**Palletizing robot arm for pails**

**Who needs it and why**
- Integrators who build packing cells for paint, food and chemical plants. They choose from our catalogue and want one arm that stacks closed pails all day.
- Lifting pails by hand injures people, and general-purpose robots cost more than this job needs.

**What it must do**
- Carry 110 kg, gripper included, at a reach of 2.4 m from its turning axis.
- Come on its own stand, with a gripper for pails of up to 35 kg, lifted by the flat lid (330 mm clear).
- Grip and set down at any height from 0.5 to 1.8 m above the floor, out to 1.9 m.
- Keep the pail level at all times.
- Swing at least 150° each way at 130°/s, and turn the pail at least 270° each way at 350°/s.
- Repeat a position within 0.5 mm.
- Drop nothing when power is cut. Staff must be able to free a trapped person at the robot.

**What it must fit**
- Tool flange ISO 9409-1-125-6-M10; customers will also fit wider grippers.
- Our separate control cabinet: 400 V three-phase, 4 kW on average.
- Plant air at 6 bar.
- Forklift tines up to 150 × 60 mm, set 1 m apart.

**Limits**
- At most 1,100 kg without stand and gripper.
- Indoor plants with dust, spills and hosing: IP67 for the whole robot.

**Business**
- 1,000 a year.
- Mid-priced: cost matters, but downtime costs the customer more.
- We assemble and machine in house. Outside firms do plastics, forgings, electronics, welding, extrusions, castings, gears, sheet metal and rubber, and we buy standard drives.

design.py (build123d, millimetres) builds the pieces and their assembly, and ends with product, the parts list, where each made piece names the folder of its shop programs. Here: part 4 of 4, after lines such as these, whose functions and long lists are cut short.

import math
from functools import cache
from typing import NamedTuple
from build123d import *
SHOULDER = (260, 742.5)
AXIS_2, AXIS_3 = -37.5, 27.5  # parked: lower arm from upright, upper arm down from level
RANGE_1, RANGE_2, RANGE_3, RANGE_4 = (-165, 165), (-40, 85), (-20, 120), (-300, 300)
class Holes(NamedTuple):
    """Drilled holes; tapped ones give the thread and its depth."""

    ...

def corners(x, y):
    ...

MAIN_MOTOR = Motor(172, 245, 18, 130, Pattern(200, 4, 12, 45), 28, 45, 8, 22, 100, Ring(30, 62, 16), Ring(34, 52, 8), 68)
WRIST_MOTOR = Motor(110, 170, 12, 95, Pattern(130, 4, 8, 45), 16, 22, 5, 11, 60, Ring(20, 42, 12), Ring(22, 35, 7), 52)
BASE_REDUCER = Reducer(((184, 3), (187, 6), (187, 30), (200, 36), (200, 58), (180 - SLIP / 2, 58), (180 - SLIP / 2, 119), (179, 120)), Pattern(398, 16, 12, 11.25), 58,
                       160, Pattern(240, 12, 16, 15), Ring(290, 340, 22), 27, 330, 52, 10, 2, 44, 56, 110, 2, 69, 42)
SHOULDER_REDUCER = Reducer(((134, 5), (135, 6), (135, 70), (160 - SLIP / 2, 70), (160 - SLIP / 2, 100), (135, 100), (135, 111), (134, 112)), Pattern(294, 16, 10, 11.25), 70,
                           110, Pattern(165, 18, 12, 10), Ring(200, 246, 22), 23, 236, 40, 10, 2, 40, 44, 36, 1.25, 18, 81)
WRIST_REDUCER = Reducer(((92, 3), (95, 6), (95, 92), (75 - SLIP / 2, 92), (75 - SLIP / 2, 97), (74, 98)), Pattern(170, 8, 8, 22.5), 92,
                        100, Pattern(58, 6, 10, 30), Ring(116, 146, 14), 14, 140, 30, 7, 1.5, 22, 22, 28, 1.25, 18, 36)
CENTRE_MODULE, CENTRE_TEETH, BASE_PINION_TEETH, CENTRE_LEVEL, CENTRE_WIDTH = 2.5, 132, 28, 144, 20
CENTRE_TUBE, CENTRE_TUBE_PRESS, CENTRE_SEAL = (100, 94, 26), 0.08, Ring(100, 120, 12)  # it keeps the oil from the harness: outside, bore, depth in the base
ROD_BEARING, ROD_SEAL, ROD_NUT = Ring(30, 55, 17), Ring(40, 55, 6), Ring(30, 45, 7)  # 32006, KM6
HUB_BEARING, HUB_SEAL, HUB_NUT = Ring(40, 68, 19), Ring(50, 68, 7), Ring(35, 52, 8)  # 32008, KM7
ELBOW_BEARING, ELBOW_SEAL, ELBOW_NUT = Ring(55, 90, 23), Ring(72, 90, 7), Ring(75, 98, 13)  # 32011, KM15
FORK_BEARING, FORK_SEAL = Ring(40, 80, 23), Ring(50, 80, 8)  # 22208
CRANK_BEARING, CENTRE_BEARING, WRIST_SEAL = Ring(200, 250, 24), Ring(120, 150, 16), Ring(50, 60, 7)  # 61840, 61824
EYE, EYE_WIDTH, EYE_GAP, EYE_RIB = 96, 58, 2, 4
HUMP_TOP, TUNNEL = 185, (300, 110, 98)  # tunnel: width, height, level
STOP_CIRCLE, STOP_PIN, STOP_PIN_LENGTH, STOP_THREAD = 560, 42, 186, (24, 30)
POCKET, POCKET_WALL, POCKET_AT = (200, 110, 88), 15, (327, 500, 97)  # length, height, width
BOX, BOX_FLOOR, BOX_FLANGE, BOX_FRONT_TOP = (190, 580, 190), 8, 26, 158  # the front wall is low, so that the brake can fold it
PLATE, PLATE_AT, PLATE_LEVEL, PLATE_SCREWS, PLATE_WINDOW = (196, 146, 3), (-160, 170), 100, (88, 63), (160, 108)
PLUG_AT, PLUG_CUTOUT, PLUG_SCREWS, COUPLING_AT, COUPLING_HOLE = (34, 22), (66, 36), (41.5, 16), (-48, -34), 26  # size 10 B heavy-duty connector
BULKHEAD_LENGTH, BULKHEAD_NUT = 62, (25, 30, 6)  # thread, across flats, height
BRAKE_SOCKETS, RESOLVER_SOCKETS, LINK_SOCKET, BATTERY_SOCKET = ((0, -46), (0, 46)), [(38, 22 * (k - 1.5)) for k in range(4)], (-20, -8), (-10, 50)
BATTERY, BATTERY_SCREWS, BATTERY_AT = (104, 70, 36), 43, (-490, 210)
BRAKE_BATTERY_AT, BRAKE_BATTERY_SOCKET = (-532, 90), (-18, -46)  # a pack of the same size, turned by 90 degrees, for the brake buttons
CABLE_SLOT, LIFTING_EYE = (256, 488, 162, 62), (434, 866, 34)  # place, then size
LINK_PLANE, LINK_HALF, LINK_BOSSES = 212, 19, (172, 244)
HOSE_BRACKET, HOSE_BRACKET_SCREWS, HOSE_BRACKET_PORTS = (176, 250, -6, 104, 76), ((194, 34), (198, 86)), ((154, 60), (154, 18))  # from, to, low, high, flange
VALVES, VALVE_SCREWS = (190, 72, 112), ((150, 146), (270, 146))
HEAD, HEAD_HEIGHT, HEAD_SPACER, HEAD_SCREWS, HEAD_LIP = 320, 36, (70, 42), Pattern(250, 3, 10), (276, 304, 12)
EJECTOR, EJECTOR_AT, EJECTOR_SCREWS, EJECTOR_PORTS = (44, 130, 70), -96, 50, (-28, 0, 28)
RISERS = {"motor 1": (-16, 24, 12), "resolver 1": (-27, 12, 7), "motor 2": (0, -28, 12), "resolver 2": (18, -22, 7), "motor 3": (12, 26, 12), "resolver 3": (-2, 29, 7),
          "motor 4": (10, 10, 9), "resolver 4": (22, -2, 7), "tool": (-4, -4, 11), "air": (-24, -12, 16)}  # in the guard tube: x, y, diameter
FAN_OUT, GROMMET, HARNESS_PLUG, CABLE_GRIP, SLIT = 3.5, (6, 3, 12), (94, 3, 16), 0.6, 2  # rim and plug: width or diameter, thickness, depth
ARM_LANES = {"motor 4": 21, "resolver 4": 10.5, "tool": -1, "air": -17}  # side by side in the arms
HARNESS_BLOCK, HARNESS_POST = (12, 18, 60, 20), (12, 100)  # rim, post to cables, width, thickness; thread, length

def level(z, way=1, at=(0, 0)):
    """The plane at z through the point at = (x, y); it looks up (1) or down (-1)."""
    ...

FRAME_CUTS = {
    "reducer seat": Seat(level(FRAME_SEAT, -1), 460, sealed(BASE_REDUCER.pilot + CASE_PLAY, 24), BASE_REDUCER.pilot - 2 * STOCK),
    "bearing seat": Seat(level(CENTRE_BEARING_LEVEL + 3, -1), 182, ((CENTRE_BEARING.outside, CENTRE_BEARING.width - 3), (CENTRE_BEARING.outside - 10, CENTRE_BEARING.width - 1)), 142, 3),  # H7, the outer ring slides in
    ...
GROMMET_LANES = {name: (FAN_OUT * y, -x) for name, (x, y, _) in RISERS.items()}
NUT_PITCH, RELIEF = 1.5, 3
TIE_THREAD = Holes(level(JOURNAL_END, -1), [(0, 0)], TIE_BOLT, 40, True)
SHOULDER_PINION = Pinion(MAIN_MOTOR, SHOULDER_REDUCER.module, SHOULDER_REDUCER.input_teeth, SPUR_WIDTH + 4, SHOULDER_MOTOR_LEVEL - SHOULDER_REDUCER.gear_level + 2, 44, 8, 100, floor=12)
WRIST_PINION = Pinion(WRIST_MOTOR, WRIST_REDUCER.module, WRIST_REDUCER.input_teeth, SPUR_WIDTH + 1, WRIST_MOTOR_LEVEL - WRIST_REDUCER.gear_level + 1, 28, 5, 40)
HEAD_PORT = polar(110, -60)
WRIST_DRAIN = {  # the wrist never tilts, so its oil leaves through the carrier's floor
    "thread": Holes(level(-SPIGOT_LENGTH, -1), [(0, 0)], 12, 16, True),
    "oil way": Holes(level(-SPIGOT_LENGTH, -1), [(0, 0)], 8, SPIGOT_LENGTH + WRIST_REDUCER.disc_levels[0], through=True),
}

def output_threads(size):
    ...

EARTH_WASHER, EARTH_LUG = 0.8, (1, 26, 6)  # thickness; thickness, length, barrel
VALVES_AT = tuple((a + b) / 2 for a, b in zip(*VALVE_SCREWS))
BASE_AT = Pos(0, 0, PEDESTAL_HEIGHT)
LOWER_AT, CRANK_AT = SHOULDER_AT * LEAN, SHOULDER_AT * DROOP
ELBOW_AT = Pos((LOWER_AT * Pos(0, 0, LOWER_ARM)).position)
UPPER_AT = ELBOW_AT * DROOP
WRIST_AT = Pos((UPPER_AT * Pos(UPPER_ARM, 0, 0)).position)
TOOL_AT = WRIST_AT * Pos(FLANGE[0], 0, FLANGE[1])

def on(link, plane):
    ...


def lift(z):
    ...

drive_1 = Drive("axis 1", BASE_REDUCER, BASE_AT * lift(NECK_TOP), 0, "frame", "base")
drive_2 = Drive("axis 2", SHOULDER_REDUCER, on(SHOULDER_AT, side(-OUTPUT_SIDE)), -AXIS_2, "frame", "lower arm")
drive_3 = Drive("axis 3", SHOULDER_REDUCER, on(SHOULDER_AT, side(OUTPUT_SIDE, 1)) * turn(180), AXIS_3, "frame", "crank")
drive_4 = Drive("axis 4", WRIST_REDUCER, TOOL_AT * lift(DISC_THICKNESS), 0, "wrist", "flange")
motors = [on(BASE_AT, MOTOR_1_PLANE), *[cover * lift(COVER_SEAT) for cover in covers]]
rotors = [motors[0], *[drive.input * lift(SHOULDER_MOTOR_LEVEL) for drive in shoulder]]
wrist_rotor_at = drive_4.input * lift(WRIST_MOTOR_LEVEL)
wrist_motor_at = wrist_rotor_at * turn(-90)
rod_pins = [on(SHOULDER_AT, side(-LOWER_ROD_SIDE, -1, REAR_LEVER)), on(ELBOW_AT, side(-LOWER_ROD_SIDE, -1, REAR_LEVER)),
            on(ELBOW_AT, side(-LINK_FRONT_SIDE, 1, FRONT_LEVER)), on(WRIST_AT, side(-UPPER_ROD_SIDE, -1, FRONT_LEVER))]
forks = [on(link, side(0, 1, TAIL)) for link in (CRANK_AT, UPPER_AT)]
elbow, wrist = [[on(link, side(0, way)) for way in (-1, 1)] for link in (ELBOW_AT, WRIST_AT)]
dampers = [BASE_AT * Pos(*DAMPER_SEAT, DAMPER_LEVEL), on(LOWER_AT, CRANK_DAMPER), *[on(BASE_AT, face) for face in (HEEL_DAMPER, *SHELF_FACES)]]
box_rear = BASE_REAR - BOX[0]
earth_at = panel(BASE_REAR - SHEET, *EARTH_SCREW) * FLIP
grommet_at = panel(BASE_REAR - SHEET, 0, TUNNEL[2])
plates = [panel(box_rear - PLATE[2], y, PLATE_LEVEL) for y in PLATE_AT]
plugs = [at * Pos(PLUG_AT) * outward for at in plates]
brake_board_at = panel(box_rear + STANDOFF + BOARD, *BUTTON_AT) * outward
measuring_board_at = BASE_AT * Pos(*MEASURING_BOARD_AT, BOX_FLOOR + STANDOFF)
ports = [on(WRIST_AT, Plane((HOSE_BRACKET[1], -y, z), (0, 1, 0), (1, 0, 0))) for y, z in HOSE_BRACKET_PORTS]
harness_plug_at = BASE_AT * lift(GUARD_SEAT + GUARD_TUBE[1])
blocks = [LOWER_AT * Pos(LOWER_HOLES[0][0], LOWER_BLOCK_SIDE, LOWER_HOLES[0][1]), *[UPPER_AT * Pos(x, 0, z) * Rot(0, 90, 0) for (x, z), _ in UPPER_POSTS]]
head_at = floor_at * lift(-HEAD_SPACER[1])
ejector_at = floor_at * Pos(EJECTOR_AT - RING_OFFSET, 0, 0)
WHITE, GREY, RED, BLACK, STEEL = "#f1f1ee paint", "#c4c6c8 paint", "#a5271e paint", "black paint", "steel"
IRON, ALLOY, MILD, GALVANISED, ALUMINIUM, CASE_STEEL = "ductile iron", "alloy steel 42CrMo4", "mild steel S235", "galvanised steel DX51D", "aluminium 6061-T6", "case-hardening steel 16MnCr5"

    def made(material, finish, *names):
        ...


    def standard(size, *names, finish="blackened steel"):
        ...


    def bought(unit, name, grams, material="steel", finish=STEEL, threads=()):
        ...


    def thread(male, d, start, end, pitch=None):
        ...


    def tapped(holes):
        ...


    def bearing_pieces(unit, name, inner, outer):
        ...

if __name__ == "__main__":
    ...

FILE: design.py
    def motor_pieces(unit, name, resolver, size, screw, grams):
        housing, stator, rotor, inner, outer, brake, disc, sensor, target, cover, seal = grams
        return {**bought(unit, f"{name} housing", housing, "aluminium", WHITE), **bought(unit, f"{name} stator", stator, finish="copper"),
                **bought(unit, f"{name} rotor", rotor, threads=tapped(Holes(level(-size.shaft_length, -1), [(0, 0)], screw, 3 * screw))), **bearing_pieces(unit, f"{name} bearing", inner, outer),
                **bought(unit, f"{name} brake", brake, finish="blackened steel"), **bought(unit, f"{name} brake disc", disc, finish="brass"),
                **bought(unit, f"{resolver} stator", sensor, finish="copper"), **bought(unit, f"{resolver} rotor", target), **bought(unit, f"{name} cover", cover, "aluminium", WHITE),
                **bought(unit, f"{name} seal", seal, "rubber NBR", "black rubber")}

    def reducer_pieces(unit, name, size, grams):
        case, carrier, inner, outer, seal, crankshaft, disc = grams
        return {**bought(unit, f"{name} reducer case", case, finish=WHITE), **bought(unit, f"{name} reducer carrier", carrier, threads=tapped(output_threads(size))),
                **bearing_pieces(unit, f"{name} main bearing", inner, outer), **bought(unit, f"{name} reducer seal", seal, "rubber NBR", "black rubber"),
                **bought(unit, f"{name} reducer crankshaft", crankshaft), **bought(unit, f"{name} first cycloid disc", disc, finish="blackened steel"), **bought(unit, f"{name} second cycloid disc", disc, finish="blackened steel")}

    def seal_piece(name, size, grams):
        return bought(f"rotary shaft seal {size.bore} x {size.outside} x {size.width}, NBR", name, grams, "rubber NBR", "black rubber")

    def nut_piece(unit, name, size, grams, pitch=NUT_PITCH):
        return bought(unit, name, grams, threads=[thread(False, size.bore, (0, 0, 0), (0, 0, size.width), pitch)])

    HOLLOW_REDUCER = "hollow two-stage cycloidal reducer with centre gear, 3200 N m, ratio 32.65"
    PLUG_THREAD, BULKHEAD_THREAD = [thread(True, 12, (0, 0, 0), (0, 0, -12))], [thread(True, BULKHEAD_NUT[0], (0, 0, 0), (0, 0, -PLATE[2] - 8), NUT_PITCH)]
    pieces = {
        **made(MILD, GREY, "Pedestal foot", "Pedestal shell", "Gusset", "Pedestal top"),
        **made(IRON, WHITE, "Base", "Frame", "Shoulder cover", "Lower arm", "Crank", "Parallel rod", "Upper arm", "Triangular link", "Lower rod", "Upper rod"),
        **made("aluminium A356", WHITE, "Wrist housing"), **made(IRON, RED, "Forklift pocket"), **made(IRON, BLACK, "Stop block"), **made(ALLOY, WHITE, "Stop pin"), **made("steel C45", STEEL, "Centre tube"), **made("steel C45", WHITE, "Rod pin washer"),
        **made(ALLOY, STEEL, "Rod pin", "Left journal", "Right journal", "Wrist shaft"), **made(ALLOY, WHITE, "Fork pin", "Fork sleeve"), **made(ALLOY, "blackened steel", "Turning disc"),
        **made(CASE_STEEL, STEEL, "Base pinion", "Shoulder pinion", "Wrist pinion"),
        **made("PA6", "#f1f1ee plastic", "Guard tube"), **made("rubber NBR", "#f1f1ee rubber", "Rod cap", "Hub cap", "Elbow cap"), **made("rubber NBR", "black rubber", "Damper", "Box grommet", "Harness plug", "Harness block"),
        **made(GALVANISED, "zinc steel", "Connector box", "Box lid", "Hose bracket", "Valve bracket"), **made(GALVANISED, "dark grey paint", "Connector plate"),
        **made("FR4", "green", "Brake release board", "Measuring board"),
        **made(ALUMINIUM, "aluminium", "Tool adapter", "Suction head"), **made(ALUMINIUM, BLACK, "Head spacer"), **made("stainless steel 304", "stainless steel", "Ring floor", "Ring band"),
        **motor_pieces("AC servo motor 400 V 5.5 kW, 20 N m, with shaft seal, resolver, thermistor and 24 V brake 32 N m", "Motor", "Resolver", MAIN_MOTOR, SHOULDER_PINION.screw, (4800, 9900, 6500, 110, 90, 1700, 300, 200, 60, 1400, 18)),
        **motor_pieces("AC servo motor 400 V 1.4 kW, 4.5 N m, with shaft seal, resolver, thermistor and 24 V brake 6 N m", "Wrist motor", "Wrist resolver", WRIST_MOTOR, WRIST_PINION.screw, (1600, 2100, 1450, 40, 30, 480, 90, 130, 30, 590, 8)),
        **reducer_pieces(HOLLOW_REDUCER, "Base", BASE_REDUCER, (20500, 29000, 2000, 1300, 150, 1400, 10200)), **bought(HOLLOW_REDUCER, "Centre gear", 9600),
        **bearing_pieces(HOLLOW_REDUCER, "Centre foot bearing", 350, 250),
        **reducer_pieces("two-stage cycloidal reducer, 3200 N m, ratio 181", "Shoulder", SHOULDER_REDUCER, (15300, 15900, 1300, 850, 100, 1400, 5300)),
        **reducer_pieces("two-stage cycloidal reducer with drain port, 400 N m, ratio 61", "Wrist", WRIST_REDUCER, (7700, 3900, 340, 220, 50, 300, 1100)),
        **bearing_pieces("tapered roller bearing 32006", "Rod bearing", 110, 60), **bearing_pieces("tapered roller bearing 32008", "Hub bearing", 180, 90),
        **bearing_pieces("tapered roller bearing 32011", "Elbow bearing", 370, 190), **bearing_pieces("spherical roller bearing 22208", "Fork bearing", 330, 200),
        **bearing_pieces("sealed ball bearing 61840 C3", "Crank bearing", 1600, 1100), **bearing_pieces("ball bearing 61824 C3", "Centre bearing", 380, 270),
        **seal_piece("Rod seal", ROD_SEAL, 10), **seal_piece("Hub seal", HUB_SEAL, 16), **seal_piece("Elbow seal", ELBOW_SEAL, 24), **seal_piece("Fork seal", FORK_SEAL, 30), **seal_piece("Wrist seal", WRIST_SEAL, 8),
        **seal_piece("Centre seal", CENTRE_SEAL, 60),
        **nut_piece("lock nut KM6, self-locking", "Rod lock nut", ROD_NUT, 43), **nut_piece("lock nut KM7, self-locking", "Hub lock nut", HUB_NUT, 60), **nut_piece("lock nut KM15, self-locking", "Elbow lock nut", ELBOW_NUT, 290, 2),
        **bought("oil drain plug M12 with cap, thread coated with sealant", "Drain plug", 60, finish="black plastic", threads=PLUG_THREAD), **bought("oil plug M12, thread coated with sealant", "Filler plug", 30, finish=WHITE, threads=PLUG_THREAD),
        **bought("oil plug M12, thread coated with sealant", "Wrist drain plug", 30, threads=PLUG_THREAD),
        **bought("sealing plug 20", "Pin plug", 4, "rubber NBR", "black rubber"),
        **bought("heavy-duty connector size 10 B, 18 pins and earth, 500 V 16 A, bulkhead socket and hood with coding pins", "Power plug", 480, "aluminium", BLACK, tapped(Holes(level(0, -1), corners(*PLUG_SCREWS), 4, 6))),
        **bought("round signal connector M23, 17 pins, socket and plug", "Signal connector", 160, "brass", "chrome", BULKHEAD_THREAD), **bought("bulkhead air coupling M25 x 1.5, for 16 mm hose", "Air coupling", 180, "brass", "brass", BULKHEAD_THREAD),
        **bought("lock nut M25 x 1.5", "Bulkhead nut", 14, "brass", "chrome", [thread(False, BULKHEAD_NUT[0], (0, 0, 0), (0, 0, BULKHEAD_NUT[2]), NUT_PITCH)]), **bought("bonded seal M10", "Head screw seal", 2),
        **bought("large washer ISO 7093 M6", "Guard tube washer", 3, finish="zinc steel"), **bought("serrated lock washer DIN 6798 A8", "Earth washer", 1, finish="zinc steel"),
        **bought("ring terminal M8, 6 mm2", "Earth lug", 4, "copper", "copper"),
        **bought("long set screw DIN 913 M12 x 100", "Harness post, thread lock", 70, finish="zinc steel", threads=[thread(True, HARNESS_POST[0], (0, 0, 0), (0, 0, -HARNESS_POST[1]))]),
        **bought("lithium battery pack 7.2 V 17 Ah, primary cells, with protection", "Battery", 240, "ABS", "blue plastic"),
        **bought("lithium battery pack 24 V 3 Ah, 3 A, primary cells, with protection", "Brake battery", 300, "ABS", "blue plastic"),
        **bought("valve terminal 24 V 4 W, four 5/2 valves with spring return", "Valve terminal", 1700, "aluminium", "light grey paint", tapped(Holes(level(0, -1), [(x - VALVES_AT[0], 0) for x, _ in VALVE_SCREWS], 6, 14))),
        **bought("multi-stage vacuum ejector, 6 bar", "Ejector", 650, "aluminium", "dark grey plastic", tapped(Holes(level(0), [(0, way * EJECTOR_SCREWS) for way in (1, -1)], 8, 16))),
        **bought("push-in hose fitting M16", "Hose fitting", 35, "brass", "chrome", [thread(True, 16, (0, 0, 0), (0, 0, -12))]),
        **bought("edge protector for 2 mm sheet", "Ring rim", 150, "rubber EPDM", "black rubber"), **bought("suction cup seal ring 304, foam", "Suction seal", 60, "foam", "black rubber"),
        **standard("ORING 126x2.5", "Motor O-ring", finish="black rubber"), **standard("ORING 91x2.5", "Wrist motor O-ring", finish="black rubber"), **standard("ORING 155x2.5", "Neck O-ring", finish="black rubber"),
        **standard("ORING 360x2.5", "Frame O-ring", finish="black rubber"), **standard("ORING 270x2.5", "Cover O-ring", finish="black rubber"), **standard("ORING 150x2.5", "Wrist O-ring", finish="black rubber"),
        # Screws on reducers and motors are class 12.9, the others 8.8. Those in the deck reach into the oil room, so their threads are sealed.
        **standard("ISO4017 M24x80", "Foot bolt"), **standard("ISO7089 M24", "Foot washer"), **standard("ISO4017 M16x50", "Pocket bolt", finish="zinc steel"),
        **standard("ISO4762 M16x55", "Base screw"), **standard("ISO4762 M12x50", "Stop block screw"), **standard("ISO4762 M12x50", "Frame screw", finish=WHITE), **standard("ISO4762 M12x40", "Motor screw", "Deck screw, thread sealant", finish=WHITE),
        **standard("ISO4762 M12x60", "Lower arm screw", finish=WHITE), **standard("ISO4762 M12x80", "Crank screw", finish=WHITE), **standard("ISO4762 M10x70", "Cover screw", finish=WHITE),
        **standard("ISO4762 M10x25", "Disc screw"), **standard("ISO4762 M10x30", "Fork screw, thread lock"), **standard("ISO4762 M10x35", "Rod pin screw, thread lock", finish=WHITE), **standard("ISO4762 M10x70", "Head screw"), **standard("ISO4762 M10x80", "Tool screw"),
        **standard("ISO4762 M8x16", "Box screw, thread lock", "Earth screw", finish="zinc steel"), **standard("ISO4762 M10x25", "Bracket screw, thread lock", finish="zinc steel"), **standard("ISO4762 M8x20", "Damper screw, thread lock", "Ejector screw"), **standard("ISO4762 M8x30", "Wrist motor screw"),
        **standard("ISO4762 M8x40", "Wrist reducer screw"), **standard("ISO4762 M6x12", "Guard tube screw, thread lock", "Valve screw, thread lock"), **standard("ISO4762 M8x25", "Base pinion screw, thread lock"),
        **standard("ISO4762 M8x100", "Shoulder pinion screw, thread lock"), **standard("ISO4762 M5x40", "Wrist pinion screw, thread lock"), **standard("ISO4762 M4x8", "Plug screw"), **standard("ISO4762 M3x6", "Board screw"),
        **standard("ISO7380 M5x8", "Battery screw", "Plate screw", "Lid screw, thread lock", finish="zinc steel"), **standard("CLINCH M5", "Clinch nut", finish="zinc steel"), **standard("STANDOFF M3x12", "Standoff", finish="zinc steel"),
        **standard("ISO4017 M20x220", "Tie bolt, thread lock"), **standard("ISO7089 M20", "Tie bolt washer"), **standard("ISO2338 10x24", "Tool dowel", finish=STEEL),
    }
    pieces["Stop pin"]["threads"] = [thread(True, STOP_THREAD[0], (0, 0, STOP_PIN_LENGTH + 6), (0, 0, STOP_PIN_LENGTH + STOP_THREAD[1]))]
    pieces["Right journal"]["threads"] = tapped(TIE_THREAD)
    pieces["Frame"]["threads"] = tapped(FRAME_CUTS["stop thread"])
    pieces["Wrist reducer carrier"]["threads"] += tapped(WRIST_DRAIN["thread"])

    def each(name, first, last=None):
        return [f"{name}-{k}" for k in range(first, (last or first) + 1)]

    def nth(name, k, count=1):
        """The k-th set of count copies."""
        return each(name, (k - 1) * count + 1, k * count)

    def rings(name, first, last=None):
        return each(f"{name} inner ring", first, last) + each(f"{name} outer ring", first, last)

    def point(place):
        return [round(v, 4) for v in place.position]

    def way_of(place, way=1):
        return [round(way * v, 6) for v in Plane(place).z_dir]

    def hinge(name, parent, child, place, axis=None, **more):
        return {"name": name, "type": "hinge", "on": parent, "moves": child, "at": point(place), "axis": axis or way_of(place), **more}

    def span(limits, drawn_at=0):
        return [limit - drawn_at for limit in limits]

    UP, DOWN, LEFT, RIGHT, FORWARD, BACK = [0, 0, 1], [0, 0, -1], [0, 1, 0], [0, -1, 0], [1, 0, 0], [-1, 0, 0]
    FRAME_DAMPERS = (1, 3, 4, 5)
    bodies = {
        "base": [],
        "frame": ["Frame-1", "Centre bearing outer ring-1", "Centre seal-1", "Frame O-ring-1", "Stop pin-1", "Guard tube-1", "Harness plug-1", *each("Guard tube washer", 1, 3), *each("Guard tube screw, thread lock", 1, 3),
                  *each("Frame screw", 1, 16), *[f"{name}-{k}" for name in ("Damper", "Damper screw, thread lock") for k in FRAME_DAMPERS], *each("Deck screw, thread sealant", 1, 4), *each("Motor screw", 1, 8),
                  *each("Shoulder cover", 1, 2), *each("Cover O-ring", 1, 2), *each("Cover screw", 1, 32), *each("Filler plug", 1, 4), *each("Drain plug", 2, 3)],
        "lower arm": ["Lower arm-1", *each("Lower arm screw", 1, 18), "Crank bearing outer ring-1", "Damper-2", "Damper screw, thread lock-2", "Right journal-1", "Left journal-1", "Tie bolt, thread lock-1", "Tie bolt washer-1",
                      *each("Elbow bearing inner ring", 1, 2), *each("Elbow lock nut", 1, 2), "Elbow cap-1", *each("Hub bearing inner ring", 1, 2), "Hub lock nut-1", "Harness block-1", "Harness post, thread lock-1"],
        "crank": ["Crank-1", *each("Crank screw", 1, 18), "Crank bearing inner ring-1"],
        "parallel rod": ["Parallel rod-1", *each("Fork bearing outer ring", 1, 2), *each("Fork seal", 1, 4)],
        "upper arm": ["Upper arm-1", *each("Elbow bearing outer ring", 1, 2), *each("Elbow seal", 1, 2), "Wrist shaft-1", *each("Hub bearing inner ring", 3, 4), *each("Hub lock nut", 2, 3),
                      *each("Harness block", 2, 3), *each("Harness post, thread lock", 2, 3)],
        "link": ["Triangular link-1", *each("Hub bearing outer ring", 1, 2), "Hub seal-1", "Hub cap-1"],
        "lower rod": ["Lower rod-1"], "upper rod": ["Upper rod-1"],
        "wrist": ["Wrist housing-1", "Wrist O-ring-1", "Filler plug-5", *each("Hub bearing outer ring", 3, 4), *each("Wrist seal", 1, 2), *each("Hub cap", 2, 3), *each("Wrist reducer screw", 1, 8), *each("Wrist motor screw", 1, 4),
                  "Hose bracket-1", "Valve bracket-1", *each("Bracket screw, thread lock", 1, 4), "Valve terminal-1", *each("Valve screw, thread lock", 1, 2), "Signal connector-2", "Air coupling-2", *each("Bulkhead nut", 3, 4)],
        "flange": ["Turning disc-1", *each("Disc screw", 1, 6), "Wrist drain plug-1", "Tool dowel-1", "Tool adapter-1", "Ring floor-1", "Ring band-1", "Ring rim-1", *each("Tool screw", 1, 6), *each("Head spacer", 1, 3),
                   "Suction head-1", "Suction seal-1", *each("Head screw seal", 1, 3), *each("Head screw", 1, 3), "Hose fitting-1", "Ejector-1", *each("Ejector screw", 1, 2)],
    }
    # The controller also keeps the angle between the arms within 25 to 155 degrees, which ranges can't say
    # The stop pin meets its lug at 168 degrees. Four dampers in the frame end axes 2 and 3 just past both ends of their ranges, and the fifth meets the crank just short of 25 between the arms.
    # Opened to 166 degrees, the upper arm's tail lies on the lower arm's back.
    joints = [
        hinge("axis 1", "base", "frame", drive_1.case, range=span(RANGE_1)),
        hinge("axis 2", "frame", "lower arm", drive_2.case, LEFT, range=span(RANGE_2, AXIS_2), after={"axis 3": -5}),
        hinge("axis 3", "frame", "crank", drive_3.case, LEFT, range=span(RANGE_3, AXIS_3), after={"axis 2": 50 - AXIS_2}),
        hinge("axis 4", "wrist", "flange", drive_4.case, range=span(RANGE_4), after={"axis 2": -AXIS_2}),
        hinge("elbow", "lower arm", "upper arm", ELBOW_AT, LEFT), hinge("wrist pivot", "upper arm", "wrist", WRIST_AT, LEFT), hinge("crank pin", "crank", "parallel rod", forks[0], LEFT),
        hinge("link hub", "lower arm", "link", elbow[0] * lift(LINK_PLANE), LEFT),
        hinge("anchor pin", "frame", "lower rod", rod_pins[0] * lift(EYE_WIDTH / 2), LEFT), hinge("link pin", "link", "upper rod", rod_pins[2] * lift(EYE_WIDTH / 2), LEFT),
    ]
    loops = [{"between": pair, "at": point(place), "axis": LEFT} for pair, place in ((["parallel rod", "upper arm"], forks[1]), (["lower rod", "link"], rod_pins[1] * lift(EYE_WIDTH / 2)), (["upper rod", "wrist"], rod_pins[3] * lift(EYE_WIDTH / 2)))]
    joins, couples, units = [], [], {}

    def pressed(host, *copies):
        joins.extend([copy, host, "press"] for copy in copies)

    for k, (host, carrier, rod) in enumerate((("frame", "Frame-1", "Lower rod-1"), ("link", "Triangular link-1", "Lower rod-1"), ("link", "Triangular link-1", "Upper rod-1"), ("wrist", "Wrist housing-1", "Upper rod-1")), 1):
        in_eye = [*nth("Rod bearing outer ring", k, 2), f"Rod seal-{k}", f"Rod cap-{k}"]
        bodies[host] += [f"Rod pin-{k}", f"Rod pin washer-{k}", f"Rod pin screw, thread lock-{k}", *nth("Rod bearing inner ring", k, 2), f"Rod lock nut-{k}"]
        bodies[rod[:-2].lower()] += in_eye
        pressed(carrier, f"Rod pin-{k}")
        pressed(rod, *in_eye)
        pressed(f"Rod pin-{k}", *nth("Rod bearing inner ring", k, 2))
    for k, (host, carrier) in enumerate((("crank", "Crank-1"), ("upper arm", "Upper arm-1")), 1):
        bodies[host] += [f"{name}-{k}" for name in ("Fork pin", "Fork sleeve", "Fork screw, thread lock", "Pin plug", "Fork bearing inner ring")]
        pressed(carrier, f"Fork pin-{k}")
        pressed(f"Fork pin-{k}", f"Pin plug-{k}", f"Fork bearing inner ring-{k}")
    pressed("Parallel rod-1", *each("Fork bearing outer ring", 1, 2), *each("Fork seal", 1, 4))
    pressed("Lower arm-1", "Crank bearing outer ring-1")
    pressed("Crank-1", "Crank bearing inner ring-1")
    pressed("Base-1", "Centre tube-1")
    pressed("Frame-1", "Centre seal-1")
    pressed("Guard tube-1", "Harness plug-1")
    pressed("Centre gear-1", "Centre bearing inner ring-1")
    pressed("Upper arm-1", *each("Elbow bearing outer ring", 1, 2), *each("Elbow seal", 1, 2), "Wrist shaft-1")
    pressed("Right journal-1", "Elbow bearing inner ring-1", *each("Hub bearing inner ring", 1, 2))
    pressed("Left journal-1", "Elbow bearing inner ring-2")
    pressed("Elbow lock nut-2", "Elbow cap-1")
    pressed("Triangular link-1", *each("Hub bearing outer ring", 1, 2), "Hub seal-1", "Hub cap-1")
    pressed("Wrist housing-1", *each("Hub bearing outer ring", 3, 4), *each("Wrist seal", 1, 2), *each("Hub cap", 2, 3))
    pressed("Wrist shaft-1", *each("Hub bearing inner ring", 3, 4))
    pressed("Connector box-1", *each("Clinch nut", 1, 16), *each("Standoff", 1, 8), "Box grommet-1")
    pressed("Turning disc-1", "Tool dowel-1")
    # The headless posts and the tie bolt, which sets the elbow's play, are held by their thread lock alone
    joins += [[f"Harness block-{k}", f"Harness post, thread lock-{k}", "press"] for k in (1, 2, 3)]
    joins += [[part, "Pedestal shell-1", "weld"] for part in ("Pedestal foot-1", "Pedestal top-1", *each("Gusset", 1, 4))]  # MAG fillet welds
    joins += [[part, "Pedestal foot-1", "weld"] for part in each("Gusset", 1, 4)]
    joins += [["Ring band-1", "Ring floor-1", "weld"], ["Ring rim-1", "Ring band-1", "press"], ["Suction seal-1", "Suction head-1", "glue"]]  # TIG; the foam is self-adhesive

    # Each drive: motor, pinion, three crankshafts, two discs
    DRIVES = ((drive_1, "Base", 1, "Motor", "Resolver", 1, rotors[0]), (drive_2, "Shoulder", 1, "Motor", "Resolver", 2, rotors[1]),
              (drive_3, "Shoulder", 2, "Motor", "Resolver", 3, rotors[2]), (drive_4, "Wrist", 1, "Wrist motor", "Wrist resolver", 1, wrist_rotor_at))
    for drive, gear, g, servo, resolver, m, rotor_at in DRIVES:
        axis, size = drive.name, drive.size
        case, carrier, pinion_copy = f"{gear} reducer case-{g}", f"{gear} reducer carrier-{g}", f"{gear} pinion-{g}"
        crankshafts, discs = nth(f"{gear} reducer crankshaft", g, 3), [f"{gear} {order} cycloid disc-{g}" for order in ("first", "second")]
        fixed = [case, *nth(f"{gear} main bearing outer ring", g, 2), f"{gear} reducer seal-{g}"]
        output = [carrier, *nth(f"{gear} main bearing inner ring", g, 2)]
        stator = [*[f"{servo} {part}-{m}" for part in ("housing", "stator", "brake", "cover", "seal")], f"{resolver} stator-{m}", *nth(f"{servo} bearing outer ring", m, 2)]
        rotor = [f"{servo} rotor-{m}", f"{servo} brake disc-{m}", f"{resolver} rotor-{m}", *nth(f"{servo} bearing inner ring", m, 2)]
        units[axis] = {"reducer": fixed + output + crankshafts + discs + ["Centre gear-1", *rings("Centre foot bearing", 1)] * (drive is drive_1), "motor": stator + rotor, "o-ring": f"{servo} O-ring-{m}", "pinion": pinion_copy, "screw": f"{gear} pinion screw, thread lock-{g}"}
        bodies[drive.case_body] += fixed + stator + [units[axis]["o-ring"]]
        bodies[drive.carrier_body] += output
        bodies[f"{axis} rotor"] = rotor + [pinion_copy, units[axis]["screw"]]
        sense = -1 if drive in (drive_1, drive_2) else 1  # of the carrier in the case, about the reducer's own z, for a positive move of the axis
        joints.append(hinge(f"{axis} rotor", drive.case_body, f"{axis} rotor", rotor_at * lift(60)))
        couples += [{"follows": f"{axis} disc {k}", "drive": axis, "ratio": sense * size.pins, "between": [disc, case], "unit": True} for k, disc in enumerate(discs, 1)]
        for k, (crankshaft, place) in enumerate(zip(crankshafts, drive.cranks), 1):
            bodies[f"{axis} crankshaft {k}"] = [crankshaft]
            joints.append(hinge(f"{axis} crankshaft {k}", drive.carrier_body, f"{axis} crankshaft {k}", place * lift(size.length / 2)))
            driver, ratio, mate = ("centre gear", -size.pins / size.ratio, "Centre gear-1") if drive is drive_1 else (axis, -sense * size.pins, carrier)
            couples.append({"follows": f"{axis} crankshaft {k}", "drive": driver, "ratio": ratio, "between": [crankshaft, mate], "unit": True})
        for k, (disc, place) in enumerate(zip(discs, drive.discs), 1):
            bodies[f"{axis} disc {k}"] = [disc]
            joints.append(hinge(f"{axis} disc {k}", f"{axis} crankshaft 1", f"{axis} disc {k}", place * Pos(*size.cranks[0], size.disc / 2)))
        if drive is drive_1:
            bodies["centre gear"] = ["Centre gear-1", "Centre bearing inner ring-1", "Centre foot bearing inner ring-1"]
            bodies[drive.carrier_body].append("Centre foot bearing outer ring-1")
            joints.append(hinge("centre gear", "frame", "centre gear", drive.case * lift(size.length)))
            couples.append({"follows": "centre gear", "drive": axis, "ratio": sense * size.ratio, "between": ["Centre gear-1", crankshafts[0]], "unit": True})
            couples.append({"follows": f"{axis} rotor", "drive": "centre gear", "ratio": -CENTRE_TEETH / BASE_PINION_TEETH, "between": [pinion_copy, "Centre gear-1"]})
        else:
            couples.append({"follows": f"{axis} rotor", "drive": axis, "ratio": sense * size.ratio, "between": [pinion_copy, crankshafts[0]], "planet": True})  # it meshes with all three

    # ============================================================ Harness; the controller stands in a cabinet of its own
    # Rails, all from the controller:
    #   3 x 400 V drive outputs: Power plug-1 (16 A a pin). Axes 1 to 3 take 11 A rated and 26 A for a second, on 4 x 2.5 mm2; axis 4 takes 3 A and 9 A, on 4 x 1 mm2.
    #     Each motor has its own inverter; two contactors in series, opened by the two-channel stop circuit, cut all four.
    #   Protective earth: from the earth contact of Power plug-1 to the earth screw of box and base, and as a core of each motor cable to its motor, which bonds frame and wrist.
    #   24 V, 3.5 A brake supply, fused in the controller like the other 24 V rails: Power plug-1 to J1 of the brake release board. Its four outputs (0.9 A; axis 4 0.5 A; a diode across each) run as a pair in each motor cable.
    #     The controller's brake contactor feeds all four; a push button feeds one alone, through a transistor. With no supply the springs close the brakes.
    #     The 24 V brake battery then feeds the push buttons alone, through a diode.
    #   24 V, 0.3 A measuring supply and the RS-485 link: Signal connector-1 to J1 of the measuring board. Four screened cables take excitation, sine, cosine and the thermistor loop to each motor.
    #     The 7.2 V battery keeps the turn counts.
    #   24 V, 2 A tool supply and signals: Power plug-2 to Signal connector-2 on the wrist, and on to the valve terminal.
    #     The two plugs are coded differently, so that the drives' cable can't be put into the tool's socket
    #   Air, 6 bar: Air coupling-1 to Air coupling-2, the valves (supply and blow-off), the ejector and the suction head.
    #     The supply comes from an outlet that has pressure while its valve is without current, the blow-off from one that has none.
    # The stop buttons are on the cabinet, the teach pendant and the cell's fence; the arm has no fan.
    PALE, DARK, BLUE, SKY = "#d5d7d2 plastic", "black rubber", "#1559c8 plastic", "#8fb0dc plastic"

    def run(body, link, *spots):
        return [(body, (link * Pos(*spot)).position, None) for spot in spots]

    def held(body, holder, spot, low, high):
        """Straight through a holder, along its z."""
        return [(body, (holder * Pos(*spot, z)).position, Plane(holder).z_dir) for z in (low, high)]

    def cable(d, finish, *runs):
        """A cable through the points of its runs; at each it follows the arc through that point and its neighbours."""
        owners, spots, fixed = zip(*[stop for stops in runs for stop in stops])
        chords = [(b - a) / (b - a).length ** 2 for a, b in zip(spots, spots[1:])]
        ways = [free if way is None else way for way, free in zip(fixed, [chords[0], *[a + b for a, b in zip(chords, chords[1:])], chords[-1]])]
        return {"d": d, "finish": finish, "through": [[owner, [round(v, 1) for v in spot], [round(v, 3) for v in way.normalized()]] for owner, spot, way in zip(owners, spots, ways)]}

    def riser(name):
        """From the box's grommet through the tunnel and up the guard tube, where it is free to twist, to the harness plug."""
        x, y, _ = RISERS[name]
        return [*held("base", grommet_at, GROMMET_LANES[name], -GROMMET[1], GROMMET[2]), *run("base", BASE_AT, (-200, 2.5 * y, TUNNEL[2] - x), (x - 24, 1.2 * y, 136 - x / 2)),
                *held("base", BASE_AT, (x, y), 205, 300), *held("frame", harness_plug_at, (x, y), -HARNESS_PLUG[2], HARNESS_PLUG[1])]

    def harness(name, finish, start, *runs):
        return cable(RISERS[name][2], finish, start, riser(name), *runs)

    def gland(body, size, place, way):
        """Through a gland, to the terminals (-1) or the resolver (1)."""
        x, z = size.gland
        return run(body, place, (way * x, -size.across / 2 - 20, z), (way * x, -size.across / 2 - 4, z), (way * x, -(size.across / 2 - 14 if way < 0 else 0.13 * size.across), z))

    def up_the_arm(name):
        x, lane, (_, reach, _, thickness) = RISERS[name][0], ARM_LANES[name], HARNESS_BLOCK
        lower, *upper = [held(body, at, (reach, lane), -thickness / 2, thickness / 2) for body, at in zip(("lower arm", "upper arm", "upper arm"), blocks)]
        return [*run("frame", BASE_AT, (x + 28, lane, 534), (140 + x / 3, lane, 612), (240, lane, 690)),
                *run("lower arm", LOWER_AT, (50, lane, 90), (58, lane + 6, 220)), *lower, *run("lower arm", LOWER_AT, (44, lane + 8, 610), (-24, lane, 716)),
                *run("upper arm", UPPER_AT, (-150, lane, -10), (-122, lane, 66), (-30, lane, 116)), *upper[0], *upper[1]]

    def over_the_deck(way, x, y):
        """Out through a cheek's slot (right -1, left 1) and up to the shoulder motor, at x."""
        z = CABLE_SLOT[1]
        return run("frame", BASE_AT, (0.3 * x, way * 54 + y, z + 28), (x - 14, way * 160, z), (x, way * 250, z - 6), (x, way * 440, z - 12), (x, way * 560, z + 60))

    inside = box_rear + 19
    power_pins = [(inside, PLATE_AT[0] + PLUG_AT[0] + 14 * (k - 1.5), PLATE_LEVEL + PLUG_AT[1]) for k in range(4)]
    leaving = lambda x, y, z: run("base", BASE_AT, (x, y, z), (x + 16, y, z))

    def resolver_lead(axis):
        (x, y), (u, v) = RESOLVER_SOCKETS[axis - 1], GROMMET_LANES[f"resolver {axis}"]
        return [*run("base", measuring_board_at, (x, y, 9), (x, y, 24), (x, y + 34, 66)), *run("base", grommet_at, (u - 44, v, -46))]

    main_x, wrist_x = MAIN_MOTOR.gland[0], WRIST_MOTOR.gland[0]
    BIGHT = [(190, 172, 36), (300, 140, 22), (342, 70, 22), (296, 24, 22), (228, 60, 28), (150, 104, 38), (70, 100, 54)]
    cables = [
        harness("motor 2", PALE, leaving(*power_pins[0]), over_the_deck(-1, SHOULDER[0] - main_x, -26), gland("frame", MAIN_MOTOR, motors[1], -1)),
        harness("resolver 2", PALE, resolver_lead(2), over_the_deck(-1, SHOULDER[0] + main_x, 0), gland("frame", MAIN_MOTOR, motors[1], 1)),
        harness("motor 3", PALE, leaving(*power_pins[3]), over_the_deck(1, SHOULDER[0] + main_x, 0), gland("frame", MAIN_MOTOR, motors[2], -1)),
        harness("resolver 3", PALE, resolver_lead(3), over_the_deck(1, SHOULDER[0] - main_x, 26), gland("frame", MAIN_MOTOR, motors[2], 1)),
        harness("motor 1", DARK, leaving(*power_pins[2]), run("frame", BASE_AT, (-8, 62, 505), (2, 150, 530), (4, 226, 556), (14, 268, 604), (2, 250, 652)), gland("frame", MAIN_MOTOR, motors[0], -1)),
        harness("resolver 1", DARK, resolver_lead(1), run("frame", BASE_AT, (-22, 52, 512), (-9, 150, 512), (-8, 236, 540), (0, 284, 600), (-12, 258, 652)), gland("frame", MAIN_MOTOR, motors[0], 1)),
        *[harness(name, DARK, start, up_the_arm(name), run("upper arm", UPPER_AT, (890, way * -wrist_x, 34), (946, way * -wrist_x, 66)),
                  run("wrist", WRIST_AT, (-6, way * -wrist_x, 142), (50, way * -wrist_x, 146), (94, way * -wrist_x, 82)), gland("wrist", WRIST_MOTOR, wrist_motor_at, way))
          for name, start, way in (("motor 4", leaving(*power_pins[1]), -1), ("resolver 4", resolver_lead(4), 1))],
        *[harness(name, finish, leaving(*start), up_the_arm(name), run("upper arm", UPPER_AT, (842, ARM_LANES[name], 8), (884, ARM_LANES[name], -56)),
                  run("wrist", WRIST_AT, (-30, ARM_LANES[name] - 58, -110 - drop), (52, -128, -160 - drop), (106 + drop, -y_port, -96 - drop), (124 + drop, -y_port, z_port - 56)), held("wrist", port, (0, 0), -42, -25))
          for name, finish, start, drop, port, (y_port, z_port) in (
              ("tool", DARK, (inside, PLATE_AT[1] + PLUG_AT[0], PLATE_LEVEL + PLUG_AT[1]), 0, ports[0], HOSE_BRACKET_PORTS[0]),
              ("air", BLUE, (inside + 3, PLATE_AT[1] + COUPLING_AT[0], PLATE_LEVEL + COUPLING_AT[1]), 20, ports[1], HOSE_BRACKET_PORTS[1]))],
        # In the box
        cable(5, "#a8b820 plastic", run("base", plugs[0], (28, 0, -22), (28, 0, -36)), run("base", earth_at, (-44, -20, 100), (-72, -6, 40), *[(-EARTH_LUG[1] - more, 0, 4) for more in (12, 0)])),  # earth
        cable(6, DARK, run("base", plugs[0], (0, -10, -22), (0, -10, -40), (-50, -16, -74)), run("base", brake_board_at, (*BRAKE_SOCKETS[0], -34), (*BRAKE_SOCKETS[0], -9))),
        cable(7, DARK, run("base", brake_board_at, (*BRAKE_SOCKETS[1], -9), (*BRAKE_SOCKETS[1], -30)), run("base", plugs[0], (-60, 14, -78), (0, 11, -40), (0, 11, -22))),
        cable(7, DARK, run("base", plates[0], (*COUPLING_AT, 25), (*COUPLING_AT, 34)), run("base", measuring_board_at, (*LINK_SOCKET, 20), (*LINK_SOCKET, 9))),
        cable(4, "red plastic", run("base", BASE_AT * Pos(*BATTERY_AT, BOX_FLOOR), (0, -BATTERY[1] / 2, 22), (0, -80, 22), (0, -290, 30)), run("base", measuring_board_at, (*BATTERY_SOCKET, 24), (*BATTERY_SOCKET, 9))),
        cable(5, "red plastic", run("base", BASE_AT * Pos(*BRAKE_BATTERY_AT, BOX_FLOOR), (16, -34, 22), (16, -46, 23)), run("base", brake_board_at, (*BRAKE_BATTERY_SOCKET, -34), (*BRAKE_BATTERY_SOCKET, -9))),
        # On the wrist and the tool; the two hoses lie in a bight in the ring, which pays out as axis 4 turns
        cable(8, PALE, run("wrist", ports[0], (0, 0, 62), (0, 0, 76)), run("wrist", WRIST_AT, (380, -90, 100), (372, 70, 230), (312, 146, 300), (268, 146, 268), (264, 146, 240), (264, 146, 222))),
        cable(12, SKY, run("wrist", ports[1], (0, 0, 62), (0, 0, 74)), run("wrist", WRIST_AT, (392, -80, -50), (400, 40, -70), (392, 146, 50), (335, 146, 127), (305, 146, 127))),
        *[cable(10, BLUE, run("wrist", WRIST_AT, (x, y, 210), (x, y, 250), (x / 2 + 24, y, top), (52, y, 250), (90, y, 80), (60, y, -90)),
                run("flange", ejector_at, (10, 128 + port, 160), (92, 138 + port / 2, 92), *[(u, v, z + port / 2) for u, v, z in BIGHT], (14, 46 + port, 62), (0, port, 20), (0, port, 0)))
          for x, y, top, port in ((150, 130, 318, EJECTOR_PORTS[1]), (190, 160, 338, EJECTOR_PORTS[2]))],
        cable(12, BLUE, held("flange", ejector_at, (0, EJECTOR_PORTS[0]), 0, 14), run("flange", ejector_at, (44, -96, 66), (170, -134, 64)), run("flange", head_at, (*HEAD_PORT, 70), (*HEAD_PORT, 22))),
        # Floor cables: from the plugs through a forklift pocket and down the pedestal; they end on the floor, short of the cabinet
        *[cable(d, finish, lead, run("base", Pos(0, -POCKET_AT[1] + y, z), *loop, (-600, 62, 806), (-420, 0, 890), (-270, 0, 884), (-90, -36, 690), (0, -44, 400), (-56, -70, 160), (-190, -210, 30), (-420, -330, 30)))
          for d, finish, lead, y, z, loop in (
              (18, PALE, run("base", plugs[0], (0, -37, 121), (0, -48, 138)), -10, -8, [(-808, 324, 812), (-780, 206, 760)]),
              (16, SKY, run("base", plates[1], (*COUPLING_AT, -62), (*COUPLING_AT, -84)), 0, 10, [(-808, 540, 776), (-800, 360, 722), (-722, 200, 750)]),
              (11, PALE, run("base", plugs[1], (0, -37, 121), (0, -48, 138)), 18, 2, [(-822, 560, 760), (-806, 360, 712), (-722, 200, 742)]),
              (8, PALE, run("base", plates[0], (*COUPLING_AT, -62), (*COUPLING_AT, -84)), 12, -14, [(-742, 262, 820), (-712, 170, 776)]))],
    ]
    for body, size, place in (*[("frame", MAIN_MOTOR, at) for at in motors], ("wrist", WRIST_MOTOR, wrist_motor_at)):
        (x, z), lead, head = size.gland, size.lead_hole, size.length - size.cover - size.bearing.width - 8
        cables += [cable(size.across / 40, "orange plastic", run(body, place, (-x, 14 - size.across / 2, z), (0, -lead, z - 0.14 * size.across), (0, -lead, head))),  # to the windings
                   cable(2, DARK, run(body, place, (-x, 14 - size.across / 2, z), (-x, -0.3 * size.across, z - 0.03 * size.cover), (-x, -0.24 * size.across, z - 0.13 * size.cover)))]  # to the brake

    def put(copies, way=None, travel=None):
        return {"put": [copies] if isinstance(copies, str) else copies, **({"from": way, "travel": travel} if way else {})}

    def led(copy, lean, *moves):
        """Through an arm's openings, by moves in the arm's own axes."""
        return {"put": [copy], "path": [point(Rot(0, lean, 0) * Pos(move)) for move in moves]}

    def group(name, *steps):
        return {"group": name, "steps": list(steps)}

    def motor_group(axis, place):
        unit = units[axis]
        return group(f"{axis} motor", put(unit["motor"]), put(unit["o-ring"], way_of(place, -1), 60), put(unit["pinion"], way_of(place, -1), 60), put(unit["screw"], way_of(place, -1), 120))

    def damper_steps(k):
        return [put(f"Damper-{k}", way_of(dampers[k - 1]), 40), put(f"Damper screw, thread lock-{k}", way_of(dampers[k - 1]), 50)]

    def pin_steps(k):
        front, back = way_of(rod_pins[k - 1]), way_of(rod_pins[k - 1], -1)
        return [put(f"Rod pin-{k}", front, 60), put(f"Rod pin washer-{k}", back, 30), put(f"Rod pin screw, thread lock-{k}", back, 60)]

    def eye_steps(k):
        inward, outward = way_of(rod_pins[k - 1], -1), way_of(rod_pins[k - 1])
        return [put(rings("Rod bearing", 2 * k - 1), inward, 40), put(f"Rod seal-{k}", inward, 20), put(rings("Rod bearing", 2 * k), outward, 40)]

    behind_lower, above_upper = way_of(on(LOWER_AT, Plane.YZ), -1), way_of(UPPER_AT)
    # The harness is pulled in last, and its grommet, plug and blocks come with it; here they go in with their links
    order = [
        group("pedestal", put("Pedestal foot-1"), put("Pedestal shell-1", UP, 100), put(each("Gusset", 1, 4), UP, 800), put("Pedestal top-1", UP, 100)),
        group("turret", put("Frame-1"), *pin_steps(1), put("Stop pin-1", DOWN, 160), put("Frame O-ring-1", DOWN, 30),
              group("axis 1 reducer", put(units["axis 1"]["reducer"]), put(rings("Centre bearing", 1), UP, 30)), put("@axis 1 reducer", DOWN, 200), put(each("Frame screw", 1, 16), DOWN, 90),
              group("base", put("Base-1"), put("Centre tube-1", UP, 40), put("Neck O-ring-1", UP, 220), put("Drain plug-1", FORWARD, 40)), put("@base", DOWN, 240), put(each("Base screw", 1, 12), DOWN, 260),
              put("Centre seal-1", UP, 30), put("Guard tube-1", UP, 260), put(each("Guard tube washer", 1, 3), UP, 20), put(each("Guard tube screw, thread lock", 1, 3), UP, 40),
              put("Harness plug-1", UP, 30), put("Filler plug-3", UP, 30), put("Filler plug-4", BACK, 30), *[step for k in FRAME_DAMPERS for step in damper_steps(k)]),
        put("@pedestal"), put("@turret", UP, 100), put(each("Foot washer", 1, 4), UP, 20), put(each("Foot bolt", 1, 4), UP, 100),
        *[{"put": each("Forklift pocket", first, first + 1), "path": [[0, 0, 10], [0, way * 340, 0]]} for first, way in ((1, -1), (3, 1))], put(each("Pocket bolt", 1, 8), UP, 520),
        put("Stop block-1", UP, 30), put(each("Stop block screw", 1, 2), UP, 70),
        motor_group("axis 1", motors[0]), put("@axis 1 motor", UP, 90), put(each("Deck screw, thread sealant", 1, 4), UP, 260),
        group("lower arm", put("Lower arm-1"), *damper_steps(2),
              led("Harness block-1", AXIS_2, (0, 0, 90), (0, -200, 0)), put("Harness post, thread lock-1", LEFT, 110), put(rings("Crank bearing", 1), LEFT, 50), put("Crank-1", LEFT, 260)),
        put("@lower arm", UP, 500),
        put(units["axis 2"]["reducer"], RIGHT, 150), put(each("Lower arm screw", 1, 18), LEFT, 70), put(units["axis 3"]["reducer"], LEFT, 150), put(each("Crank screw", 1, 18), RIGHT, 90),

        *[step for k, way in ((1, RIGHT), (2, LEFT)) for step in (
            put(f"Cover O-ring-{k}", way, 30), put(f"Shoulder cover-{k}", way, 60), put(nth("Cover screw", k, 16), way, 100), put([f"Filler plug-{k}", f"Drain plug-{k + 1}"], way, 40),
            motor_group(f"axis {k + 1}", motors[k]), put(f"@axis {k + 1} motor", way, 160), put(nth("Motor screw", k, 4), way, 260))],
        group("upper arm", put("Upper arm-1"), *[step for k, way in ((1, RIGHT), (2, LEFT)) for step in (put(rings("Elbow bearing", k), way, 50), put(f"Elbow seal-{k}", way, 20))],
              led("Harness block-2", AXIS_3, (490, 0, -56), (0, 0, 120)), put("Harness block-3", above_upper, 120), put(each("Harness post, thread lock", 2, 3), LEFT, 110)),
        put("@upper arm", above_upper, 300), put("Right journal-1", RIGHT, 100), put("Left journal-1", LEFT, 100), put("Tie bolt washer-1", LEFT, 50), put("Tie bolt, thread lock-1", LEFT, 260),
        put("Elbow lock nut-1", RIGHT, 150), put("Elbow lock nut-2", LEFT, 30), put("Elbow cap-1", LEFT, 40),
        group("parallel rod", put("Parallel rod-1"), put(rings("Fork bearing", 1), RIGHT, 60), put(rings("Fork bearing", 2), RIGHT, 60), put(["Fork seal-1", "Fork seal-3"], RIGHT, 20), put(["Fork seal-2", "Fork seal-4"], LEFT, 20)),
        put("@parallel rod", behind_lower, 200), put(each("Fork pin", 1, 2), RIGHT, 130), put(each("Fork sleeve", 1, 2), LEFT, 80), put(each("Fork screw, thread lock", 1, 2), LEFT, 60), put(each("Pin plug", 1, 2), RIGHT, 30),
        group("wrist", put("Wrist housing-1"), *pin_steps(4), put("Filler plug-5", FORWARD, 30), put("Wrist O-ring-1", DOWN, 20), put(units["axis 4"]["reducer"], DOWN, 60), put(each("Wrist reducer screw", 1, 8), DOWN, 130), put("Turning disc-1", DOWN, 30),
              put(each("Disc screw", 1, 6), DOWN, 50), put("Wrist drain plug-1", DOWN, 50), put("Tool dowel-1", DOWN, 30), motor_group("axis 4", wrist_motor_at), put("@axis 4 motor", UP, 330), put(each("Wrist motor screw", 1, 4), UP, 200)),
        put("@wrist", way_of(on(UPPER_AT, Plane.YZ)), 200), put("Wrist shaft-1", LEFT, 220),
        *[step for k, way in ((1, RIGHT), (2, LEFT)) for step in (put(f"Wrist seal-{k}", way, 70), put(rings("Hub bearing", k + 2), way, 60), put(f"Hub lock nut-{k + 1}", way, 40), put(f"Hub cap-{k + 1}", way, 20))],
        group("ports", put("Hose bracket-1"), put(["Signal connector-2", "Air coupling-2"], FORWARD, 50), put(each("Bulkhead nut", 3, 4), BACK, 30)), put("@ports", RIGHT, 80), put(each("Bracket screw, thread lock", 1, 2), RIGHT, 40),
        group("upper rod", put("Upper rod-1"), *eye_steps(3), *eye_steps(4)),
        group("link", put("Triangular link-1"), *pin_steps(2), *pin_steps(3), put(rings("Hub bearing", 1), LEFT, 50), put("Hub seal-1", LEFT, 20), put(rings("Hub bearing", 2), RIGHT, 50),
              put("@upper rod", LEFT, 80), put("Rod lock nut-3", LEFT, 30), put("Rod cap-3", LEFT, 20)),
        put("@link", RIGHT, 150), put(["Hub lock nut-1", "Rod lock nut-4"], RIGHT, 30), put(["Hub cap-1", "Rod cap-4"], RIGHT, 20),
        group("lower rod", put("Lower rod-1"), *eye_steps(1), *eye_steps(2)),
        put("@lower rod", RIGHT, 80), put(each("Rod lock nut", 1, 2), RIGHT, 30), put(each("Rod cap", 1, 2), RIGHT, 20),
        group("box", put("Connector box-1"), put(each("Clinch nut", 1, 8), FORWARD, 20), put(each("Clinch nut", 13, 16), DOWN, 20),
              *[{"put": each("Clinch nut", first, first + 1), "path": [[0, 0, -20], [0, way * 60, 0], [0, 0, 60]]} for first, way in ((9, -1), (11, 1))], put(each("Standoff", 1, 4), BACK, 20), put(each("Standoff", 5, 8), DOWN, 20),
              put("Brake release board-1", FORWARD, 40), put(each("Board screw", 1, 4), FORWARD, 20), put("Measuring board-1", UP, 200), put(each("Board screw", 5, 8), UP, 20),
              put("Battery-1", UP, 200), put("Brake battery-1", UP, 200), put(each("Battery screw", 1, 4), UP, 30), put("Box grommet-1", BACK, 30)),
        put("@box", BACK, 60), put(each("Box screw, thread lock", 1, 4), BACK, 40), put("Earth washer-1", BACK, 20), put("Earth lug-1", BACK, 20), put("Earth screw-1", BACK, 40),
        *[step for k, coupling in ((1, "Signal connector-1"), (2, "Air coupling-1")) for step in (
            group(f"plate {k}", put(f"Connector plate-{k}"), put(f"Power plug-{k}", BACK, 40), put(nth("Plug screw", k, 4), FORWARD, 30), put(coupling, BACK, 40), put(f"Bulkhead nut-{k}", FORWARD, 30)),
            put(f"@plate {k}", BACK, 60), put(nth("Plate screw", k, 4), BACK, 30))],
        put("Box lid-1", UP, 30), put(each("Lid screw, thread lock", 1, 4), UP, 30),
        group("valves", put("Valve bracket-1"), put("Valve terminal-1", UP, 30), put(each("Valve screw, thread lock", 1, 2), DOWN, 30)), put("@valves", LEFT, 60), put(each("Bracket screw, thread lock", 3, 4), LEFT, 40),
        group("ring", put("Ring floor-1"), put("Ring band-1", UP, 100), put("Ring rim-1", UP, 30), put("Ejector-1", DOWN, 30), put(each("Ejector screw", 1, 2), UP, 40)),
        put("Tool adapter-1", DOWN, 30), put("@ring", DOWN, 120), put(each("Tool screw", 1, 6), DOWN, 120),
        group("head", put("Suction head-1"), put("Suction seal-1", DOWN, 40), put("Hose fitting-1", UP, 30), put(each("Head spacer", 1, 3), UP, 30)),
        put("@head", DOWN, 60), put(each("Head screw seal", 1, 3), DOWN, 40), put(each("Head screw", 1, 3), DOWN, 110),
    ]

    def pose(axis_1, axis_2, axis_3, axis_4, seconds):
        return {"move": {"axis 1": axis_1, "axis 2": axis_2 - AXIS_2, "axis 3": axis_3 - AXIS_3, "axis 4": axis_4}, "seconds": seconds}

    product = {
        "name": "Four-axis palletizing robot arm",
        "yearly": 1000,
        "pieces": pieces, "bodies": bodies, "joins": joins, "joints": joints, "loops": loops, "couples": couples, "cables": cables, "order": order,
        "drives": [{"joint": "axis 1", "by": ["Motor stator-1", "Motor rotor-1"], "rated": 2500, "peak": 5500, "speed": 145, "brake": True},
                   {"joint": "axis 2", "by": ["Motor stator-2", "Motor rotor-2"], "rated": 3000, "peak": 6000, "speed": 110, "brake": True},
                   {"joint": "axis 3", "by": ["Motor stator-3", "Motor rotor-3"], "rated": 3000, "peak": 4500, "speed": 120, "brake": True},
                   {"joint": "axis 4", "by": ["Wrist motor stator-1", "Wrist motor rotor-1"], "rated": 230, "peak": 550, "speed": 400, "brake": True}],
        "tools": [{"on": "Turning disc-1", "at": point(TOOL_AT), "payload_kg": 110}],
        "show": [pose(-60, 10, 20, -60, 1), pose(-60, 32, 48, -60, 0.6), pose(-60, 10, 10, -60, 0.6), pose(105, 30, 0, 195, 1.4), pose(105, 58, 42, 195, 0.7), pose(105, 20, 10, 195, 0.6), pose(0, AXIS_2, AXIS_3, 0, 1.2)],
        "stands": False, "mounted": ["Pedestal foot-1"],
        # 925 kg of robot, and 460 kg, an estimate, of pedestal, forklift pockets and tool
        "spec": {"grams": 1385000, "volts": 400, "watts": 4000,
                 "flows": [{"of": "air", "bar": 0.6, "in": point(head_at * Pos(*HEAD_PORT, -HEAD_HEIGHT)), "out": point(head_at * Pos(*HEAD_PORT, 16)), "bore": 8}]},  # a vacuum of 0.6 bar
    }
